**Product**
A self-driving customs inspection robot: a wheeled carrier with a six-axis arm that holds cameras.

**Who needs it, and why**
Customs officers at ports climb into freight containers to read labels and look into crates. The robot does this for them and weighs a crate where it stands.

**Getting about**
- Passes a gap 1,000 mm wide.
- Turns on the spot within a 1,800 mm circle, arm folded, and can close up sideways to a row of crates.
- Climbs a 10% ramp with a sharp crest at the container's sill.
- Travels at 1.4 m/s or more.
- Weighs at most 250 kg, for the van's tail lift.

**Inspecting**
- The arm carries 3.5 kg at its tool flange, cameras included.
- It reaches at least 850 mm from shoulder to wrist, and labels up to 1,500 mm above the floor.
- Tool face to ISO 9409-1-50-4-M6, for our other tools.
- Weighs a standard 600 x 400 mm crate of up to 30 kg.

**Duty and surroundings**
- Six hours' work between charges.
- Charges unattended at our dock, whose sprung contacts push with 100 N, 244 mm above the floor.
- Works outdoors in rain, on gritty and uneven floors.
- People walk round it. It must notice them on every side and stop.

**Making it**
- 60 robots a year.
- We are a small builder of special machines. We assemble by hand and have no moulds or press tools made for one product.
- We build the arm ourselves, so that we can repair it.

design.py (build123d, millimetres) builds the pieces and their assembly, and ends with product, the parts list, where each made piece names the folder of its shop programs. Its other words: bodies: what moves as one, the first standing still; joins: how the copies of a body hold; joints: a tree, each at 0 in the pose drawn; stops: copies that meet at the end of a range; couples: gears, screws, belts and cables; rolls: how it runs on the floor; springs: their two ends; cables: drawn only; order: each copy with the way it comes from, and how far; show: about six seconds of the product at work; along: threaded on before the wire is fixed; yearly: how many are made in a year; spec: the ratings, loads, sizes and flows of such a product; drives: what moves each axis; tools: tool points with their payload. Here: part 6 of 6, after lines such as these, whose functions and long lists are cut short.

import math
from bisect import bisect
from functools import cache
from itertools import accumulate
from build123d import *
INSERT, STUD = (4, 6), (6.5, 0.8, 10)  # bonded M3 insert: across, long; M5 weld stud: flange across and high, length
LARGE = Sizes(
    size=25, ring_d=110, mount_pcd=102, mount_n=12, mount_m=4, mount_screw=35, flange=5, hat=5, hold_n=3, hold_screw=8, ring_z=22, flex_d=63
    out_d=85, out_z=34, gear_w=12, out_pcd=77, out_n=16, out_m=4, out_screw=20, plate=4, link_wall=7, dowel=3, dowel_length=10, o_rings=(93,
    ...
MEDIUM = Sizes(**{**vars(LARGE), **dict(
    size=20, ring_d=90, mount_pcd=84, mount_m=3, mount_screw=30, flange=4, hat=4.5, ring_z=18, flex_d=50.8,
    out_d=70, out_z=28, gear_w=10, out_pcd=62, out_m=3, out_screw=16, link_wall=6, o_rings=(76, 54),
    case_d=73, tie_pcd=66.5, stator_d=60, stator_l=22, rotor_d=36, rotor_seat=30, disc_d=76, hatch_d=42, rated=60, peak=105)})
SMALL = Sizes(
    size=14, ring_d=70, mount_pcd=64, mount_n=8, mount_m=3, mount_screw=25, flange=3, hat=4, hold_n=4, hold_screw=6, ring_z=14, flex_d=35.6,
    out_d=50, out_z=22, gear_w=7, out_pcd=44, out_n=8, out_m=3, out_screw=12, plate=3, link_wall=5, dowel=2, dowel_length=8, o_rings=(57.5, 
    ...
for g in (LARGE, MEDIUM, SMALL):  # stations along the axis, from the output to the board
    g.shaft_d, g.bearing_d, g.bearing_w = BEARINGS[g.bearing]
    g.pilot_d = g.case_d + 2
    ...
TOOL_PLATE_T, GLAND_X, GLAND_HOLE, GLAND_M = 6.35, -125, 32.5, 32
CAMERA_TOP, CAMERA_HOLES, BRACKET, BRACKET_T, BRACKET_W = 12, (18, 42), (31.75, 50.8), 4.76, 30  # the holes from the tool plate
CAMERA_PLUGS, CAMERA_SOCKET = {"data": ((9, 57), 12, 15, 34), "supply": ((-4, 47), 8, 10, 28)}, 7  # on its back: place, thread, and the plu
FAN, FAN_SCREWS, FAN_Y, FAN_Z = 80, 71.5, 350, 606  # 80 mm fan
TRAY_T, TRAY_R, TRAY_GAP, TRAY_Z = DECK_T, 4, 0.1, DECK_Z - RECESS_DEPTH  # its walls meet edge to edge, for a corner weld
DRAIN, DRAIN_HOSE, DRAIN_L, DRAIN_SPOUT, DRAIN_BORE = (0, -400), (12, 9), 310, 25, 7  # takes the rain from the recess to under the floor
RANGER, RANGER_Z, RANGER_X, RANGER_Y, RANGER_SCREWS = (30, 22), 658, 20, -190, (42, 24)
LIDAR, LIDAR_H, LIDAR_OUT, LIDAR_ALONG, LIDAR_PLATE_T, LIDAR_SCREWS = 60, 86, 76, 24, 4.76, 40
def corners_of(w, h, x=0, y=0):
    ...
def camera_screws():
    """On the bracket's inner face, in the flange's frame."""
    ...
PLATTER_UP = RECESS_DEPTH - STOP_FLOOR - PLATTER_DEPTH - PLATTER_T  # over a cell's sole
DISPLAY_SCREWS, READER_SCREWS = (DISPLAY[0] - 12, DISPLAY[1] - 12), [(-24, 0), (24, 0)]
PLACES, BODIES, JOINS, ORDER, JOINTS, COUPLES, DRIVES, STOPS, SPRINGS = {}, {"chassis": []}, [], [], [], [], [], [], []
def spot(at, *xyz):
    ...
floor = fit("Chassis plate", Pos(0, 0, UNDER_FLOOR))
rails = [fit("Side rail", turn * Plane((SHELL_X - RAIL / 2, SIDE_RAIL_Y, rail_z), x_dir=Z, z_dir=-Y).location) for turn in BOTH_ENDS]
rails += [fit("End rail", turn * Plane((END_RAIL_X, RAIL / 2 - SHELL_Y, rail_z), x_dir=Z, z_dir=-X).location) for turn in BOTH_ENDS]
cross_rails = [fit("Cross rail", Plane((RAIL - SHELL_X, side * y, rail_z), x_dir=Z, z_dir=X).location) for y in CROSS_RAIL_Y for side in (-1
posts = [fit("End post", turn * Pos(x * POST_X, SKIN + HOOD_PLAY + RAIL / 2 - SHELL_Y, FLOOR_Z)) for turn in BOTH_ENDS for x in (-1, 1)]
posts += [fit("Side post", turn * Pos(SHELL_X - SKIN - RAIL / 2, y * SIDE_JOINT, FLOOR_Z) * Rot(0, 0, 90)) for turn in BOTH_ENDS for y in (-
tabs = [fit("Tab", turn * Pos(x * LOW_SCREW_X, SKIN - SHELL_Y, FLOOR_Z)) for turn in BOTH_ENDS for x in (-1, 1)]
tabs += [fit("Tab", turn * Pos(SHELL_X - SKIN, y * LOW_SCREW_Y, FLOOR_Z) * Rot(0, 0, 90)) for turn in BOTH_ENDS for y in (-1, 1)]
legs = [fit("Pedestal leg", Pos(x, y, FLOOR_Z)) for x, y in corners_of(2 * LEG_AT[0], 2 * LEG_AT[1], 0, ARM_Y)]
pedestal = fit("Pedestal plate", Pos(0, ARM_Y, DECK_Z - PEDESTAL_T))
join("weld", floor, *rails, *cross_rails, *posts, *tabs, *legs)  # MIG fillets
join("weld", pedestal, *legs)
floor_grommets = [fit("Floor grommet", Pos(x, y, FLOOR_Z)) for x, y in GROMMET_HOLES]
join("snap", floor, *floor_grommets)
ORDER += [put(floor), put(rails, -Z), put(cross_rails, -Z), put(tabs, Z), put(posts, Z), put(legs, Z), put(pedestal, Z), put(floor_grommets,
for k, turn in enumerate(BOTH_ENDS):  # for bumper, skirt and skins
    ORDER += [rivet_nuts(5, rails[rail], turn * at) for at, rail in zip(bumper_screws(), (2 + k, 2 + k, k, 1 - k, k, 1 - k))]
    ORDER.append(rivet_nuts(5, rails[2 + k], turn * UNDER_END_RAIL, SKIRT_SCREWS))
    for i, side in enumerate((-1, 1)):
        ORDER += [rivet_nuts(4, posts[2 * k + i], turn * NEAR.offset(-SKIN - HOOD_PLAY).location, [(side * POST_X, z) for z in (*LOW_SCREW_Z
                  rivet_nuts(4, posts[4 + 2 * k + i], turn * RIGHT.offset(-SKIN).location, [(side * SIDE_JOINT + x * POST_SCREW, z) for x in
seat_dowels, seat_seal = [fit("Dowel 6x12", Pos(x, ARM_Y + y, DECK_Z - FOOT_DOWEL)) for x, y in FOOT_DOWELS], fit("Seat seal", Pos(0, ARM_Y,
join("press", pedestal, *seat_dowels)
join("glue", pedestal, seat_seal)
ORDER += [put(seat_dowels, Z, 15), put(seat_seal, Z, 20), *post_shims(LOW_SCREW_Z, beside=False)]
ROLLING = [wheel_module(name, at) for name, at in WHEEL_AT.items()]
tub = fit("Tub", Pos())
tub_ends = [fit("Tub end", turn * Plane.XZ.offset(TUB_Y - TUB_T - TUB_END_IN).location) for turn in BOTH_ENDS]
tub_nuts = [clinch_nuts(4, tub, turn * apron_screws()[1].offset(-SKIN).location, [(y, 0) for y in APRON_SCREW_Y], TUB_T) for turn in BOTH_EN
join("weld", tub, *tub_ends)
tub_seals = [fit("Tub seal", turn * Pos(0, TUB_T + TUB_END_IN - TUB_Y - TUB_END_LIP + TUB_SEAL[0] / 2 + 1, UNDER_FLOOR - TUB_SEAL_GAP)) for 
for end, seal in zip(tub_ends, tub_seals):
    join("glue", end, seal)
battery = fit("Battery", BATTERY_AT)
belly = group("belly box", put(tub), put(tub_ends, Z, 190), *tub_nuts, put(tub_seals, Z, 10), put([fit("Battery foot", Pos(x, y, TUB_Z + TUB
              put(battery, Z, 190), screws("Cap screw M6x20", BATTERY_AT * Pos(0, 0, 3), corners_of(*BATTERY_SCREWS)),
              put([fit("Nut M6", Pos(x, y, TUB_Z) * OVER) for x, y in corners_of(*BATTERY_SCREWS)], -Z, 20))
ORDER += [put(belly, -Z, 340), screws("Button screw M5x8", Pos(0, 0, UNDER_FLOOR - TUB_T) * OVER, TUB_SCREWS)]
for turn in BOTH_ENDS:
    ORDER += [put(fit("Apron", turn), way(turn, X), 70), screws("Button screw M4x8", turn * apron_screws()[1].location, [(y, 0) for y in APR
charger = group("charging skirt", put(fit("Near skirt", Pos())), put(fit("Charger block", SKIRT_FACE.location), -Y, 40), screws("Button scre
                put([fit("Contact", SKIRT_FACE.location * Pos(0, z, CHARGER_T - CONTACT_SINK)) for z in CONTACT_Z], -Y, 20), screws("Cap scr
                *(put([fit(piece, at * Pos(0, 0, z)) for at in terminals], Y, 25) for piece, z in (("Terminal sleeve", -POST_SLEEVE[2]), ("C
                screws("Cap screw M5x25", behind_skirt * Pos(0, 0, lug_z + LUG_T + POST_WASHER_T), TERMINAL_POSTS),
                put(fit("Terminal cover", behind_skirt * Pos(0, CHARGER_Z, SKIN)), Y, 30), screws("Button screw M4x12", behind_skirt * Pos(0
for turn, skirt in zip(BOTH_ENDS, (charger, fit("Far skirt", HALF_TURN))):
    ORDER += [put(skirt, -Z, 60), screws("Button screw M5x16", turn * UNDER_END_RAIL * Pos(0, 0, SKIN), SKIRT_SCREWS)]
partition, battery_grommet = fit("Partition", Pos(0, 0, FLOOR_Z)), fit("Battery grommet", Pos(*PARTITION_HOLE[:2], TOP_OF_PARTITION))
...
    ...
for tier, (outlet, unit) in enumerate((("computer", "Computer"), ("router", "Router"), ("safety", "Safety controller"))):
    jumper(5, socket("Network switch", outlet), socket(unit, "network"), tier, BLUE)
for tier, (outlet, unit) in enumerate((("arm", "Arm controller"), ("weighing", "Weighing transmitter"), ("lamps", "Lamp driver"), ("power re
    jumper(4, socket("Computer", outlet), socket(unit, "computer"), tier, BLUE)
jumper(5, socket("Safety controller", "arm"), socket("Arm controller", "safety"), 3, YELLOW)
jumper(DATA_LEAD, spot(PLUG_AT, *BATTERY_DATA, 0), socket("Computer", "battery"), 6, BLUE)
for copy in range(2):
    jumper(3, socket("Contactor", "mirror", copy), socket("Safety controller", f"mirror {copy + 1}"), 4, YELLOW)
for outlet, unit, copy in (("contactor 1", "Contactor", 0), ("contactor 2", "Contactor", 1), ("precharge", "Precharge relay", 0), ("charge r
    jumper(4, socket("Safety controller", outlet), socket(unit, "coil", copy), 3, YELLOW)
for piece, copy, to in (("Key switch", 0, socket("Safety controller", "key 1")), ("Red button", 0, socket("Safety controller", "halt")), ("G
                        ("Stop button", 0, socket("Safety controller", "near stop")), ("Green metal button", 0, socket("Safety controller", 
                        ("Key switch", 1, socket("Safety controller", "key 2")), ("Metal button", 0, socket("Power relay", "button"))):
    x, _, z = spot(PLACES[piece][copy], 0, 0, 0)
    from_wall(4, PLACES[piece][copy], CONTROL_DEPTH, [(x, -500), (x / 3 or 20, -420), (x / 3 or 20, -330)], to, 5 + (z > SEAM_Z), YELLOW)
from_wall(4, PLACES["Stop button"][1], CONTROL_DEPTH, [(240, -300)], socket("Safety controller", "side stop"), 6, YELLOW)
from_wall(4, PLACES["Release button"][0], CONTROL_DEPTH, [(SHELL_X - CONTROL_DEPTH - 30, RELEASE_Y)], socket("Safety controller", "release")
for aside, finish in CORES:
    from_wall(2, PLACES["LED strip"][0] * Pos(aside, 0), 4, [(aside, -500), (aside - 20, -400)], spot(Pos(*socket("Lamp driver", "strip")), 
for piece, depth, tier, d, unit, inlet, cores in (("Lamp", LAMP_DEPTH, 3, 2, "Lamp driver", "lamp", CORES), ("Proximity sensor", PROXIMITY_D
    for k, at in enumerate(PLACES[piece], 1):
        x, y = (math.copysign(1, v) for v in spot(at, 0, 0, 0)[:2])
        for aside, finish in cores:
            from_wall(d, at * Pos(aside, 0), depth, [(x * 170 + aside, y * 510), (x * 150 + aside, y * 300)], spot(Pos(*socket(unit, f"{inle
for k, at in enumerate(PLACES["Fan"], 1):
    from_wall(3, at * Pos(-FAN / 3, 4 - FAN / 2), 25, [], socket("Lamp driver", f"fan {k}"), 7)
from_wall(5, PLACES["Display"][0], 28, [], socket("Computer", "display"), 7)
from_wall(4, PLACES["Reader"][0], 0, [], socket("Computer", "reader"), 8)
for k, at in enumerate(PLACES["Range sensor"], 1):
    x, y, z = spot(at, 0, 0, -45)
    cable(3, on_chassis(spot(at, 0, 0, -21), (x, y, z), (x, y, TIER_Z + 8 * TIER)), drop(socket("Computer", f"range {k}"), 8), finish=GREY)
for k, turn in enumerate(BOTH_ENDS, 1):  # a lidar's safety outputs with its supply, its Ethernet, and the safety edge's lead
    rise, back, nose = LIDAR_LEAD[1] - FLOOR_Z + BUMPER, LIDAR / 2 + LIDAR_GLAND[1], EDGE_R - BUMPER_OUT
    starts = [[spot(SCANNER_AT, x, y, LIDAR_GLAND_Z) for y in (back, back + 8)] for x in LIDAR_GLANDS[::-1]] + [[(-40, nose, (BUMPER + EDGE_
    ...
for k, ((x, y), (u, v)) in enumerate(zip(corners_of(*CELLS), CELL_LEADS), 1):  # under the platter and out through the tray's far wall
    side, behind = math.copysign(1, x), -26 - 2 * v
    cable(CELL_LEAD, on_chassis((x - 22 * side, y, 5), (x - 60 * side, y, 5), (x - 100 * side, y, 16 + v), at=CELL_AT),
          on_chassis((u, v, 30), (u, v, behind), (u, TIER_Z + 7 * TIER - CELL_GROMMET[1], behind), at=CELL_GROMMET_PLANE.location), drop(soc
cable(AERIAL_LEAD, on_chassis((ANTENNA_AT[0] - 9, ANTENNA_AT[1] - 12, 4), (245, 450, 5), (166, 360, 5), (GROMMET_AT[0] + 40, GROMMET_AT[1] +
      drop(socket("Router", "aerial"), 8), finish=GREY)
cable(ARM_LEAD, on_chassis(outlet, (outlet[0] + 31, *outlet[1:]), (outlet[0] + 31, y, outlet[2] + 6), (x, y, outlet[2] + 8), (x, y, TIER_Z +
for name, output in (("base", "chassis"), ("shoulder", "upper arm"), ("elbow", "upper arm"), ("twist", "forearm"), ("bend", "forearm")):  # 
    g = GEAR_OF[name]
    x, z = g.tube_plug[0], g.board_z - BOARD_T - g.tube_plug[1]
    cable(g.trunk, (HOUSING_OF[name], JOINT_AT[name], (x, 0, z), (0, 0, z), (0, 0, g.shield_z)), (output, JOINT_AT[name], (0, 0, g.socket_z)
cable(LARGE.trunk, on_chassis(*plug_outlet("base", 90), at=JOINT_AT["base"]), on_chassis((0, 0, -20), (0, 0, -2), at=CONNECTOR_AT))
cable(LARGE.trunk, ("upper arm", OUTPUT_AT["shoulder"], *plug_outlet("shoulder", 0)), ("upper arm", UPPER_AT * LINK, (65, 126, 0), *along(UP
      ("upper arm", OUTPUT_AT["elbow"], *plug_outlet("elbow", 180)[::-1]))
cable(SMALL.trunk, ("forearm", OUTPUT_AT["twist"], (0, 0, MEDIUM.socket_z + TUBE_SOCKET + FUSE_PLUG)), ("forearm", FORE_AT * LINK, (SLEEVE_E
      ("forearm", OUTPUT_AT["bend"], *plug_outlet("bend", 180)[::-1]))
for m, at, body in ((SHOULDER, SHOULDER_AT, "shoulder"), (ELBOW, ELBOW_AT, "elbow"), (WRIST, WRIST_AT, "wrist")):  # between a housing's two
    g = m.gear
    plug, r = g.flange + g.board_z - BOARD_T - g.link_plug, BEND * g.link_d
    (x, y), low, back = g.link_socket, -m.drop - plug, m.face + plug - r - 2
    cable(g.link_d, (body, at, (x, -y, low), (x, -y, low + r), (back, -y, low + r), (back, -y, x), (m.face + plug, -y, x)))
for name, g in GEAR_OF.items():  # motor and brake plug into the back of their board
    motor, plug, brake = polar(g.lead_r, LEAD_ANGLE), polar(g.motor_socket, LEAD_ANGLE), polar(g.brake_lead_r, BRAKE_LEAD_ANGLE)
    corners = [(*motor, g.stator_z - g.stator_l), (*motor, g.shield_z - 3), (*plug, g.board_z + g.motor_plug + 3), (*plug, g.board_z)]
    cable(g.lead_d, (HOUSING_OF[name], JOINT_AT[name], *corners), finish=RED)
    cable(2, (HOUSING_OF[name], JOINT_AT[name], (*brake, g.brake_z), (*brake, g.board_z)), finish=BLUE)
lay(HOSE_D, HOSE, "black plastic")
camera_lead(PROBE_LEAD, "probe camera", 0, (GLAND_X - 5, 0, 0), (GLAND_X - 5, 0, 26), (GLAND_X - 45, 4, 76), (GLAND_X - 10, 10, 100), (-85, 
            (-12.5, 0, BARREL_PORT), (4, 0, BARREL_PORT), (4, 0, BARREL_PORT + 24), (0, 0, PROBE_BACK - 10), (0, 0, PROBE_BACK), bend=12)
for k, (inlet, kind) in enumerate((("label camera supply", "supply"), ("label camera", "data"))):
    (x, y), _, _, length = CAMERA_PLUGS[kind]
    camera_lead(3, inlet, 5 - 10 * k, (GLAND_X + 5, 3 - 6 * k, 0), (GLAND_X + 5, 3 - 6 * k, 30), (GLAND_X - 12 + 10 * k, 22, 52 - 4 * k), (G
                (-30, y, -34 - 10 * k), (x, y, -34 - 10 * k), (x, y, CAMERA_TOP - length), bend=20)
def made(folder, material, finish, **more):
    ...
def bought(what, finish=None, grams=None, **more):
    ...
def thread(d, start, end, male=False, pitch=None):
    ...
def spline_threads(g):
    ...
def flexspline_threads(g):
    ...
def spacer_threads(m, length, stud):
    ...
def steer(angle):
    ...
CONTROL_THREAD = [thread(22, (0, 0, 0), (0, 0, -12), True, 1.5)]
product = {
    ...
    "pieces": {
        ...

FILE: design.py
        "Port plate": made("port_plate", "aluminium 5052-H32", "#e9ebef paint"),
        "Lamp window": made("lamp_window", "acrylic", "#14181a plastic"),
        "Proximity window": made("proximity_window", "acrylic", "#14181a plastic"),
        "Light strip": made("light_strip", "acrylic", "white plastic"),
        "Lamp": bought("LED signal lamp module 24 V 3 W", "black plastic", 60, material="plastic"),
        "Proximity sensor": bought("infrared time-of-flight range sensor 24 V 1 W", "black plastic", 30, material="plastic"),
        "LED strip": bought("LED strip 24 V 3 W, 276 long", "white plastic", 12, material="plastic"),
        "Green button": bought("22 mm push button switch 24 V, start", "#0f8a6a plastic", 45, material="plastic", threads=CONTROL_THREAD),
        "Red button": bought("22 mm push button switch 24 V, halt", "#c0202a plastic", 45, material="plastic", threads=CONTROL_THREAD),
        "Stop button": bought("22 mm emergency stop switch, two break contacts, 24 V", "#c0202a plastic", 45, material="plastic", threads=CONTROL_THREAD),
        "Key switch": bought("22 mm key switch 24 V with key", "chrome", 45, material="plastic", threads=CONTROL_THREAD),
        "Metal button": bought("22 mm flat metal push button switch 24 V, power", "stainless steel", 45, material="plastic", threads=CONTROL_THREAD),
        "Green metal button": bought("22 mm flat metal push button switch 24 V, reset", "#7fae9c paint", 45, material="plastic", threads=CONTROL_THREAD),
        "Release button": bought("22 mm flat metal push button switch 24 V, two channels, hold to release brakes", "stainless steel", 45, material="plastic", threads=CONTROL_THREAD),
        "Charge socket": bought("22 mm two-pole panel socket 60 V 30 A, touch-proof, with cap", "black plastic", 45, material="plastic", threads=CONTROL_THREAD),
        "Control nut": bought("panel nut M22x1.5", "black plastic", 3, material="plastic", threads=[thread(22, (0, 0, 0), (0, 0, 4), pitch=1.5)]),
        # bumpers and lidars
        "Bumper": made("bumper", "aluminium 6063-T6", "aluminium"),
        "Edge cap": bought("end cap for a 25 x 30 safety edge", "black rubber", 2, material="rubber EPDM"),
        "Corner block": made("corner_block", "aluminium 6061-T6", "black paint"),
        "Safety edge": bought("safety edge 25 x 30 for a C rail, hollow EPDM profile with 12 mm of overtravel, 1.9 m, contact strip with 8k2 end resistor, 24 V", "black rubber", 600, material="rubber EPDM"),
        "Lidar plate": made("lidar_plate", "mild steel S235", "black paint"),
        "Lidar base": bought("2D safety lidar scanner 270 deg, 60 x 60 x 86, 24 V 4 W, with two safety outputs and Ethernet", "#2a93b0 paint", 190, material="aluminium", threads=[thread(3, (x * LIDAR_SCREWS / 2, 0, 0), (x * LIDAR_SCREWS / 2, 0, 8)) for x in (-1, 1)]),
        "Lidar hood": bought("2D safety lidar scanner 270 deg, 60 x 60 x 86, 24 V 4 W, with two safety outputs and Ethernet", "black plastic", 60, material="plastic"),
        # hood and panels
        "Deck": made("deck", "aluminium 5052-H32", "#e9ebef paint"),
        "Upper shell": made("upper_shell", "aluminium 5052-H32", "#e9ebef paint"),
        "Tray": made("tray", "aluminium 5052-H32", "#e9ebef paint"),
        "Platter": made("platter", "aluminium 5052-H32", "#e9ebef paint"),
        "Hatch": made("hatch", "aluminium 5052-H32", "#e9ebef paint"),
        "Hatch gasket": bought("flat EPDM gasket 148 x 218 x 1.2", "black rubber", 19, material="rubber EPDM"),
        "Seam seal": bought("self-adhesive EPDM edge seal, L section, 3.7 m", "black rubber", 80, material="rubber EPDM"),
        "Seat seal": bought("self-adhesive closed-cell EPDM foam ring 162 x 186 x 4.5", "black rubber", 5, material="EPDM foam"),
        "Post shim": bought("self-adhesive slotted shim 18 x 18 for M4, 1 to 3 thick as needed", "aluminium", 1.4, material="aluminium"),
        "Load cell": bought("compression load cell 50 kg, 2 mV/V, IP67", "stainless steel", 90, material="stainless steel", threads=[thread(5, (0, 0, 0), (0, 0, 8))]),
        "Load foot": bought("self-aligning elastomer load foot M4, 280 N/mm", "stainless steel", 30, material="stainless steel", threads=[thread(4, (0, 0, PLATTER_UP), (0, 0, PLATTER_UP - 7))]),
        "Overload stop": made("overload_stop", "aluminium 6061-T6", "aluminium"),
        "Weld stud M5": bought("weld stud ISO 13918 PT M5 x 10, AlMg3", "aluminium", 0.6, material="aluminium 5052-H32", threads=[thread(5, (0, 0, STUD[2]), (0, 0, STUD[1]), True)]),
        "Range sensor": bought("laser range sensor 24 V 1 W, panel mount", "black plastic", 30, material="plastic", threads=[thread(3, (x, y, -TRAY_T), (x, y, -TRAY_T - 6)) for x, y in corners_of(*RANGER_SCREWS)]),
        "Sensor bezel": made("sensor_bezel", "aluminium 5052-H32", "#e9ebef paint"),
        "Drain spout": bought("weld-on aluminium hose barb for a 9 mm hose", "aluminium", 3, material="aluminium 6061-T6"),
        "Drain hose": bought("silicone hose 9 x 12, 310 long", "black rubber", 18, material="silicone rubber"),
        "Aerial": bought("whip aerial with adhesive foot", "black plastic", 35, material="plastic"),
        "Hose gland": bought("45 degree conduit gland M32x1.5", "black plastic", 25, material="PA6", threads=[thread(GLAND_M, (0, 0, 0), (0, 0, -16), True, 1.5)]),
        "Gland nut": bought("gland lock nut M32x1.5", "black plastic", 7, material="PA6", threads=[thread(GLAND_M, (0, 0, 0), (0, 0, 7), pitch=1.5)]),
        "Near panel": made("near_panel", "aluminium 5052-H32", "#e9ebef paint"),
        "Far panel": made("far_panel", "aluminium 5052-H32", "#e9ebef paint"),
        "Left panel": made("left_panel", "aluminium 5052-H32", "#e9ebef paint"),
        "Right panel": made("right_panel", "aluminium 5052-H32", "#e9ebef paint"),
        "Display": bought("6 inch touch display 24 V 5 W, panel mount", "#33373a plastic", 420, material="plastic", threads=[thread(3, (x, y, 0), (x, y, 5.5)) for x, y in corners_of(*DISPLAY_SCREWS)]),
        "Reader": bought("card and code reader 12 V 2 W", "#26292c plastic", 90, material="plastic", threads=[thread(3, (x, y, 0), (x, y, 8)) for x, y in READER_SCREWS]),
        "Fan": bought("filter fan 80 x 25, 24 V 2 W", "black plastic", 90, material="plastic", threads=[thread(4, (x, y, 0), (x, y, -25)) for x, y in corners_of(FAN_SCREWS, FAN_SCREWS)]),
        "Fan guard": bought("fan guard 80 mm", "black plastic", 12, material="plastic"),
        # arm links
        "Foot": made("foot", "aluminium 6061-T6", "#e9ebef paint"),
        "Foot connector": bought("angled hybrid connector M20, 48 V 30 A and bus, with plug", "dark grey metal", 90, material="zinc", threads=[thread(20, (0, 0, 0), (0, 0, -9), True, 1.5)]),
        "Shoulder housing": made("shoulder_housing", "aluminium A356", "#e9ebef paint"),
        "Shoulder cap": made("shoulder_cap", "resin", "#25282c paint"),
        "Shoulder cap seal": bought("O-ring EPDM 113 x 1.5", "black rubber", 0.7, material="rubber EPDM"),
        "Shoulder cover": made("shoulder_cover", "resin", "#25282c paint"),
        "Elbow housing": made("elbow_housing", "aluminium A356", "#e9ebef paint"),
        "Elbow cap": made("elbow_cap", "resin", "#25282c paint"),
        "Elbow cap seal": bought("O-ring EPDM 91 x 1.5", "black rubber", 0.6, material="rubber EPDM"),
        "Elbow cover": made("elbow_cover", "resin", "#25282c paint"),
        "Wrist housing": made("wrist_housing", "aluminium A356", "#e9ebef paint"),
        "Wrist cap": made("wrist_cap", "resin", "#25282c paint"),
        "Wrist cap seal": bought("O-ring EPDM 71 x 1.5", "black rubber", 0.5, material="rubber EPDM"),
        "Wrist cover": made("wrist_cover", "resin", "#25282c paint"),
        "Upper arm": made("upper_arm", "aluminium A356", "#e9ebef paint"),
        "Forearm sleeve": made("forearm_sleeve", "aluminium 6061-T6", "#e9ebef paint"),
        "Forearm": made("forearm", "aluminium A356", "#e9ebef paint"),
        "Forearm plug": bought("rubber blanking plug for a 40 mm hole", "black rubber", 10, material="rubber"),
        "Tool flange": made("tool_flange", "aluminium 6061-T6", "#e9ebef paint"),
        # joints of size 25
        "Motor case 25": made("motor_case_25", "aluminium 6061-T6", "polished aluminium"),
        "End shield 25": made("end_shield_25", "aluminium 6061-T6", "aluminium"),
        "Rotor shaft 25": made("rotor_shaft_25", "alloy steel 42CrMo4", "blackened steel"),
        "Output plate 25": made("output_plate_25", "aluminium 6061-T6", "aluminium"),
        "Cable tube 25": made("cable_tube_25", "stainless steel 303", "stainless steel"),
        "End disc 25": made("end_disc_25", "aluminium 5052-H32", "#b4b7bb paint"),
        "Stator 25": bought("frameless servo motor 76 x 25, 48 V 530 W, 1.4 N m", "copper", 420, material="steel"),
        "Rotor 25": bought("frameless servo motor 76 x 25, 48 V 530 W, 1.4 N m", "dark grey metal", 110, material="steel"),
        "Flexspline 25": bought("strain wave reducer size 25, high-torque hollow hat type, 121:1, 140 N m on average and 217 at peak, with sealed crossed-roller bearing", "steel", 175, material="hardened steel", threads=flexspline_threads(LARGE)),
        "Wave generator 25": bought("strain wave reducer size 25, high-torque hollow hat type, 121:1, 140 N m on average and 217 at peak, with sealed crossed-roller bearing", "steel", 210, material="hardened steel"),
        "Circular spline 25": bought("strain wave reducer size 25, high-torque hollow hat type, 121:1, 140 N m on average and 217 at peak, with sealed crossed-roller bearing", "steel", 225, material="hardened steel", threads=spline_threads(LARGE)),
        "Crossed roller outer 25": bought("strain wave reducer size 25, high-torque hollow hat type, 121:1, 140 N m on average and 217 at peak, with sealed crossed-roller bearing", "steel", 485, material="hardened steel"),
        "Crossed roller inner 25": bought("strain wave reducer size 25, high-torque hollow hat type, 121:1, 140 N m on average and 217 at peak, with sealed crossed-roller bearing", "steel", 325, material="hardened steel"),
        "Flange O-ring 25": bought("O-ring NBR 93 x 1", "black rubber", 0.3, material="rubber NBR"),
        "Output O-ring 25": bought("O-ring NBR 67 x 1", "black rubber", 0.2, material="rubber NBR"),
        # joints of size 20
        "Motor case 20": made("motor_case_20", "aluminium 6061-T6", "polished aluminium"),
        "End shield 20": made("end_shield_20", "aluminium 6061-T6", "aluminium"),
        "Rotor shaft 20": made("rotor_shaft_20", "alloy steel 42CrMo4", "blackened steel"),
        "Output plate 20": made("output_plate_20", "aluminium 6061-T6", "aluminium"),
        "Cable tube 20": made("cable_tube_20", "stainless steel 303", "stainless steel"),
        "End disc 20": made("end_disc_20", "aluminium 5052-H32", "#b4b7bb paint"),
        "Stator 20": bought("frameless servo motor 60 x 22, 48 V 250 W, 0.66 N m", "copper", 240, material="steel"),
        "Rotor 20": bought("frameless servo motor 60 x 22, 48 V 250 W, 0.66 N m", "dark grey metal", 50, material="steel"),
        "Flexspline 20": bought("strain wave reducer size 20, high-torque hollow hat type, 121:1, 64 N m on average and 113 at peak, with sealed crossed-roller bearing", "steel", 108, material="hardened steel", threads=flexspline_threads(MEDIUM)),
        "Wave generator 20": bought("strain wave reducer size 20, high-torque hollow hat type, 121:1, 64 N m on average and 113 at peak, with sealed crossed-roller bearing", "steel", 95, material="hardened steel"),
        "Circular spline 20": bought("strain wave reducer size 20, high-torque hollow hat type, 121:1, 64 N m on average and 113 at peak, with sealed crossed-roller bearing", "steel", 135, material="hardened steel", threads=spline_threads(MEDIUM)),
        "Crossed roller outer 20": bought("strain wave reducer size 20, high-torque hollow hat type, 121:1, 64 N m on average and 113 at peak, with sealed crossed-roller bearing", "steel", 257, material="hardened steel"),
        "Crossed roller inner 20": bought("strain wave reducer size 20, high-torque hollow hat type, 121:1, 64 N m on average and 113 at peak, with sealed crossed-roller bearing", "steel", 185, material="hardened steel"),
        "Flange O-ring 20": bought("O-ring NBR 76 x 1", "black rubber", 0.3, material="rubber NBR"),
        "Output O-ring 20": bought("O-ring NBR 54 x 1", "black rubber", 0.2, material="rubber NBR"),
        # joints of size 14
        "Motor case 14": made("motor_case_14", "aluminium 6061-T6", "polished aluminium"),
        "End shield 14": made("end_shield_14", "aluminium 6061-T6", "aluminium"),
        "Rotor shaft 14": made("rotor_shaft_14", "alloy steel 42CrMo4", "blackened steel"),
        "Output plate 14": made("output_plate_14", "aluminium 6061-T6", "aluminium"),
        "Cable tube 14": made("cable_tube_14", "stainless steel 303", "stainless steel"),
        "End disc 14": made("end_disc_14", "aluminium 5052-H32", "#b4b7bb paint"),
        "Stator 14": bought("frameless servo motor 45 x 16, 48 V 70 W, 0.2 N m", "copper", 100, material="steel"),
        "Rotor 14": bought("frameless servo motor 45 x 16, 48 V 70 W, 0.2 N m", "dark grey metal", 22, material="steel"),
        "Flexspline 14": bought("strain wave reducer size 14, high-torque hollow hat type, 101:1, 14 N m on average and 36 at peak, with sealed crossed-roller bearing", "steel", 61, material="hardened steel", threads=flexspline_threads(SMALL)),
        "Wave generator 14": bought("strain wave reducer size 14, high-torque hollow hat type, 101:1, 14 N m on average and 36 at peak, with sealed crossed-roller bearing", "steel", 33, material="hardened steel"),
        "Circular spline 14": bought("strain wave reducer size 14, high-torque hollow hat type, 101:1, 14 N m on average and 36 at peak, with sealed crossed-roller bearing", "steel", 50, material="hardened steel", threads=spline_threads(SMALL)),
        "Crossed roller outer 14": bought("strain wave reducer size 14, high-torque hollow hat type, 101:1, 14 N m on average and 36 at peak, with sealed crossed-roller bearing", "steel", 143, material="hardened steel"),
        "Crossed roller inner 14": bought("strain wave reducer size 14, high-torque hollow hat type, 101:1, 14 N m on average and 36 at peak, with sealed crossed-roller bearing", "steel", 77, material="hardened steel"),
        "Flange O-ring 14": bought("O-ring NBR 57.5 x 0.6", "black rubber", 0.1, material="rubber NBR"),
        "Output O-ring 14": bought("O-ring NBR 37.5 x 0.6", "black rubber", 0.1, material="rubber NBR"),
        # shared by the large joints
        "Drive board large": made("drive_board_large", "FR4", "blue plastic"),
        "Brake large": bought("spring-applied holding brake 1.5 N m, 48 V 6 W", "zinc steel", 150, material="steel"),
        "Brake hub large": bought("spring-applied holding brake 1.5 N m, 48 V 6 W", "steel", 25, material="steel"),
        "Motor encoder large": bought("magnetic encoder ring 38 mm, for the motor", "dark grey metal", 14, material="steel"),
        "Output encoder large": bought("absolute magnetic encoder ring 38 mm, for the output", "dark grey metal", 16, material="steel"),
        "Encoder head large": bought("two-track encoder read head module 3.3 V for 38 mm rings", "black plastic", 2, material="plastic"),
        "Shaft seal large": bought("radial shaft seal NBR 25 x 32 x 4", "black rubber", 2, material="rubber NBR"),

        "Tube seal large": bought("radial shaft seal NBR 15 x 21 x 3", "black rubber", 1.0, material="rubber NBR"),
        "Lead sleeve large": bought("insulating grommet sleeve, silicone, for a 6 mm hole", "black rubber", 0.2, material="silicone rubber"),
        "Wave washer large": bought("bearing preload wave washer for 37 mm, 2.4 high when free", "steel", 1, material="spring steel"),
        "Tube socket large": bought("socket of a round keyed connector 18 mm, 48 V 30 A and three signals", "black plastic", 4, material="PA6"),
        "Link plug large": bought("angled plug of a round keyed connector 18 mm, 48 V 30 A and three signals", "black plastic", 4, material="PA6"),
        "Fuse plug": bought("straight plug of a round keyed connector 18 mm, with in-line fuse 4 A 58 V", "black plastic", 10, material="PA6"),
        # shared by the small joints
        "Drive board small": made("drive_board_small", "FR4", "blue plastic"),
        "Brake small": bought("spring-applied holding brake 0.25 N m, 48 V 3 W", "zinc steel", 40, material="steel"),
        "Brake hub small": bought("spring-applied holding brake 0.25 N m, 48 V 3 W", "steel", 7, material="steel"),
        "Motor encoder small": bought("magnetic encoder ring 22 mm, for the motor", "dark grey metal", 5, material="steel"),
        "Output encoder small": bought("absolute magnetic encoder ring 22 mm, for the output", "dark grey metal", 6, material="steel"),
        "Encoder head small": bought("two-track encoder read head module 3.3 V for 22 mm rings", "black plastic", 2, material="plastic"),
        "Shaft seal small": bought("radial shaft seal NBR 15 x 21 x 3", "black rubber", 2, material="rubber NBR"),
        "Tube seal small": bought("radial shaft seal NBR 8 x 12 x 3", "black rubber", 0.5, material="rubber NBR"),
        "Lead sleeve small": bought("insulating grommet sleeve, silicone, for a 5 mm hole", "black rubber", 0.2, material="silicone rubber"),
        "Wave washer small": bought("bearing preload wave washer for 24 mm, 2.4 high when free", "steel", 1, material="spring steel"),
        "Tube socket small": bought("socket of a round keyed connector 11 mm, 48 V 5 A and three signals", "black plastic", 2, material="PA6"),
        "Link plug small": bought("angled plug of a round keyed connector 11 mm, 48 V 5 A and three signals", "black plastic", 2, material="PA6"),
        "Cable tube plug": bought("EPDM blanking plug for a 6.4 mm bore", "black rubber", 0.5, material="rubber EPDM"),
        # tool and hose holders
        "Tool plate": made("tool_plate", "aluminium 6061-T6", "aluminium"),
        "Barrel collar": made("barrel_collar", "aluminium 6061-T6", "aluminium"),
        "Barrel": made("barrel", "aluminium 6061-T6", "aluminium"),
        "Bell": made("bell", "aluminium 6061-T6", "aluminium"),
        "Camera bracket": made("camera_bracket", "aluminium 6061-T6", "black paint"),
        "Probe camera": bought("cylindrical inspection camera with long lens and 62 mm LED ring light, 12 V 6 W", "black paint", 110, material="aluminium"),
        "Ring light": bought("cylindrical inspection camera with long lens and 62 mm LED ring light, 12 V 6 W", "black plastic", 35, material="plastic"),
        "Label camera": bought("industrial camera 29 x 29 with C-mount lens, 12 V 3 W, M12 and M8 sockets on its back", "black paint", 170, material="aluminium",
                               threads=[thread(3, p.offset(-BRACKET_T).origin, p.offset(-BRACKET_T - 6).origin) for p in camera_screws()]
                               + [thread(m, (*place, CAMERA_TOP), (*place, CAMERA_TOP - CAMERA_SOCKET), True, 1) for place, m, _, _ in CAMERA_PLUGS.values()]),
        "Camera data plug": bought("moulded plug M12, X-coded, IP67", "black plastic", 14, material="PA6", threads=[thread(12, (0, 0, 0), (0, 0, CAMERA_SOCKET + 0.5), pitch=1)]),
        "Camera supply plug": bought("moulded plug M8, four poles, IP67", "black plastic", 6, material="PA6", threads=[thread(8, (0, 0, 0), (0, 0, CAMERA_SOCKET + 0.5), pitch=1)]),
        "Port grommet": bought("slit EPDM sealing grommet for a 12 mm hole and a 5 mm lead", "black rubber", 1, material="rubber EPDM"),
        "Arm strap": bought("hose holder on a hook-and-loop strap, 330 long", "dark grey fabric", 10, material="webbing", flexible=True),
        "Arm eye": bought("hose holder on a hook-and-loop strap, 330 long", "dark grey plastic", 18, material="PA6"),
        "Neck strap": bought("hose holder on a hook-and-loop strap, 360 long", "black fabric", 10, material="webbing", flexible=True),
        "Neck eye": bought("hose holder on a hook-and-loop strap, 360 long", "black plastic", 18, material="PA6"),
        "Wrist holder": made("wrist_holder", "resin", "black plastic"),
        # standard parts
        "Bearing 32005 inner": bought("taper roller bearing 32005 25 x 47 x 15", "steel", 72, material="bearing steel"),
        "Bearing 32005 outer": bought("taper roller bearing 32005 25 x 47 x 15", "steel", 40, material="bearing steel"),
        "Bearing 32007 inner": bought("taper roller bearing 32007 35 x 62 x 18", "steel", 145, material="bearing steel"),
        "Bearing 32007 outer": bought("taper roller bearing 32007 35 x 62 x 18", "steel", 78, material="bearing steel"),
        "Bearing 6702 inner": bought("thin ball bearing 6702 15 x 21 x 4", "steel", 2, material="bearing steel"),
        "Bearing 6702 outer": bought("thin ball bearing 6702 15 x 21 x 4", "steel", 2, material="bearing steel"),
        "Bearing 6802 inner": bought("BEARING 6802"),
        "Bearing 6802 outer": bought("BEARING 6802"),
        "Bearing 6805 inner": bought("BEARING 6805"),
        "Bearing 6805 outer": bought("BEARING 6805"),
        "Bearing MR128 inner": bought("thin ball bearing MR128 8 x 12 x 3.5", "steel", 0.5, material="bearing steel"),
        "Bearing MR128 outer": bought("thin ball bearing MR128 8 x 12 x 3.5", "steel", 0.5, material="bearing steel"),
        "Button screw M3x10": bought("ISO7380 M3x10", "stainless steel"),
        "Button screw M3x6": bought("ISO7380 M3x6", "stainless steel"),
        "Button screw M3x8": bought("ISO7380 M3x8", "stainless steel"),
        "Button screw M4x10": bought("ISO7380 M4x10", "stainless steel"),
        "Button screw M4x12": bought("ISO7380 M4x12", "stainless steel"),
        "Button screw M4x16": bought("ISO7380 M4x16", "stainless steel"),
        "Button screw M4x8": bought("ISO7380 M4x8", "stainless steel"),
        "Button screw M5x10": bought("ISO7380 M5x10", "blackened steel"),
        "Button screw M5x16": bought("ISO7380 M5x16", "blackened steel"),
        "Button screw M5x25": bought("ISO7380 M5x25", "blackened steel"),
        "Button screw M5x30": bought("ISO7380 M5x30", "blackened steel"),
        "Button screw M5x8": bought("ISO7380 M5x8", "blackened steel"),
        "Button screw M6x25": bought("ISO7380 M6x25", "blackened steel"),
        "Button screw M8x20": bought("ISO7380 M8x20", "blackened steel"),
        "Cap screw M2.5x12": bought("ISO4762 M2.5x12", "blackened steel"),
        "Cap screw M3x12": bought("ISO4762 M3x12", "blackened steel"),
        "Cap screw M3x14": bought("ISO4762 M3x14", "blackened steel"),
        "Cap screw M3x16": bought("ISO4762 M3x16", "blackened steel"),
        "Cap screw M3x25": bought("ISO4762 M3x25", "blackened steel"),
        "Cap screw M3x30": bought("ISO4762 M3x30", "blackened steel"),
        "Cap screw M4x10": bought("ISO4762 M4x10", "blackened steel"),
        "Cap screw M4x20": bought("ISO4762 M4x20", "blackened steel"),
        "Cap screw M4x35": bought("ISO4762 M4x35", "blackened steel"),
        "Cap screw M5x20": bought("ISO4762 M5x20", "blackened steel"),
        "Cap screw M5x25": bought("ISO4762 M5x25", "stainless steel"),
        "Cap screw M6x16": bought("ISO4762 M6x16", "blackened steel"),
        "Cap screw M6x20": bought("ISO4762 M6x20", "blackened steel"),
        "Cap screw M8x30": bought("ISO4762 M8x30", "blackened steel"),
        "Clinch nut M3": bought("CLINCH M3"),
        "Clinch nut M4": bought("CLINCH M4"),
        "Dowel 2x8": bought("ISO2338 2x8"),
        "Dowel 3x10": bought("ISO2338 3x10"),
        "Dowel 6x12": bought("ISO2338 6x12"),
        "Nut M6": bought("ISO7040 M6"),
        "Panel screw M4x16": bought("ISO7380 M4x16", "blackened steel"),
        "Panel screw M4x8": bought("ISO7380 M4x8", "blackened steel"),
        "Set screw M4x8": bought("ISO4026 M4x8", "stainless steel"),
        "Spacer M3x20": bought("hexagon spacer M3 x 20, male and female", "brass", 4, material="brass", threads=spacer_threads(3, SMALL.spacer, SMALL.stud)),
        "Spacer M3x25": bought("hexagon spacer M3 x 25, male and female", "brass", 5, material="brass", threads=spacer_threads(3, LARGE.spacer, LARGE.stud)),
        "Sunk screw M3x12": bought("ISO10642 M3x12", "stainless steel"),
        "Sunk screw M2x6": bought("ISO10642 M2x6", "blackened steel"),
        "Sunk screw M2x8": bought("ISO10642 M2x8", "blackened steel"),
        "Sunk screw M3x8": bought("ISO10642 M3x8", "stainless steel"),
        "Sealing screw M3x16": bought("socket cap screw M3 x 16 with an O-ring under its head", "stainless steel", 1.1, material="stainless steel", threads=[thread(3, (0, 0, 0), (0, 0, -16), True)]),
        "Insert M3": bought("knurled brass insert M3 x 6, for bonding", "brass", 0.3, material="brass", threads=[thread(3, (0, 0, 0), (0, 0, INSERT[1]))]),
        "Sunk screw M4x12": bought("ISO10642 M4x12", "stainless steel"),
    },
    "bodies": BODIES,
    "joins": JOINS,
    "joints": JOINTS,
    "stops": STOPS,
    "couples": COUPLES,
    "springs": SPRINGS,
    "drives": DRIVES,
    "tools": [{"on": flange, "at": spot(TOOL_AT, 0, 0, 0), "payload_kg": 3.5}],
    "rolls": {"along": [0, -1, 0], "wheels": ROLLING},
    # Rails
    #   48 V battery rail, 80 A fuse in the battery: battery plug - isolator on the right side - fuse block (16 mm2)
    #     The battery's management board sends charge, cell voltages and temperature through the same plug to the computer's second CAN port; at 20% the robot docks
    #   Charging, 30 A fuses, 6 mm2: contacts - charge relay - fuse block; the relay has an output of its own, and keeps the contacts dead until the robot has docked. A flat robot is charged by the socket beside the isolator
    #   48 V drive rail, 80 A: fuse block - two contactors in series - bus block (16 mm2) - four wheel drives (16 A fuses, 1.5 mm2) and the arm controller (slow 15 A fuse, 2.5 mm2)
    #     The precharge relay with its 22 ohm bridges the second contactor: the first closes, the rail's 8 mF fill at 2.5 A at most, and after a second the second closes
    #     Its two leads (1.5 mm2) each have a 5 A fuse where they leave the rail: in the plug on the contactor's tap, and in the bus block
    #   48 V arm rail, 15 A steady and 30 A for a second, to which the controller plans its moves: arm controller - foot connector - base, shoulder, elbow and twist boards (1.5 mm2)
    #     - 4 A fuse in the forearm's plug - bend board (0.5 mm2) - tool board (two wires of 0.22 mm2 to a pole)
    #   48 V rescue rail of the arm, 0.5 A, current-limited: made from 24 V in the arm controller while the release button is held. Through a diode it feeds each board's logic and brake, never its bridge.
    #     It runs with CAN in the same bundle; CAN is terminated in the arm controller and by the switch on the tool joint's board
    #   24 V, 20 A: fuse block (15 A fuse, 1.5 mm2) - power relay - converter - computer (display, range sensors, weighing transmitter), network switch, lamp driver (lamps, light strip, fans),
    #     safety controller (coils, buttons, lidars, edges, proximity sensors) and arm controller
    #     The wheel drives' logic and brakes (4 A) hang on the safety controller's relay, which is closed while the contactors are, or while the release button is held
    #     The power button latches the power relay; pressed again it shuts the computer down, which then drops the relay, as it does when the battery runs low
    #   12 V, 8 A: 24 V rail - converter - router, and the computer's ports for the reader, both cameras and the ring light
    # Arm motors (18, 10 and 3.5 A peak): the three-phase bridge on each joint's board, by the red lead; brakes: that board's brake switch, by the blue lead;
    #   encoders: the read head soldered to the board's back
    # Hub and steering motors (20 and 10 A peak) with their brakes and encoders: the two channels of their wheel drive, one hybrid cable each; CAN from the computer through all four drives
    # Stop buttons, the lidars' protective fields and the safety edges: two channels each to the safety controller, which stops the drives, opens both contactors and the precharge relay, and lets every brake close.
    #   While the release button is held, with the contactors open, the brakes of the wheels or of the arm joint chosen on the display open; an arm joint's windings are shorted, so it sinks slowly
    #   Start, halt, reset and keys: inputs of the safety controller
    #   Each contactor's mirror contact has an input of its own: unless both have closed again after a stop, the controller refuses a reset
    #   Inputs, 25 of 32: two stop buttons, two lidars, two edges and the release button 14; start, halt, reset and keys 5; proximity sensors 4; mirror contacts 2
    # Load cells: each to its own bridge input of the weighing transmitter. Cameras: through the outer hose to the computer. Aerial: coaxial lead to the router
    "cables": CABLES,
    "order": ORDER,
    "show": [
        {"move": {"roll": 500}, "seconds": 1.4},
        {"move": {"base": 75, "shoulder": 35, "elbow": -15, "bend": -20}, "seconds": 1.5},
        {"move": {"base": 100, "shoulder": 50, "elbow": -10, "twist": 30, "bend": -85, "tool": 45}, "seconds": 1.2},
        {"move": {"base": 0, "shoulder": 0, "elbow": 0, "twist": 0, "bend": 0, "tool": 0}, "seconds": 1.5},
        {"move": steer(90), "seconds": 1},
    ],
    "spec": {
        "grams": 207000,
        "volts": 48,
        "flows": [{"of": "water", "bar": 0, "in": [*DRAIN, TRAY_Z - DRAIN_SPOUT / 2], "out": [*DRAIN, TRAY_Z - DRAIN_L], "bore": DRAIN_BORE}],  # rain, from the tray
        "mates": [[flange, "PCD 50"]],
    },
}
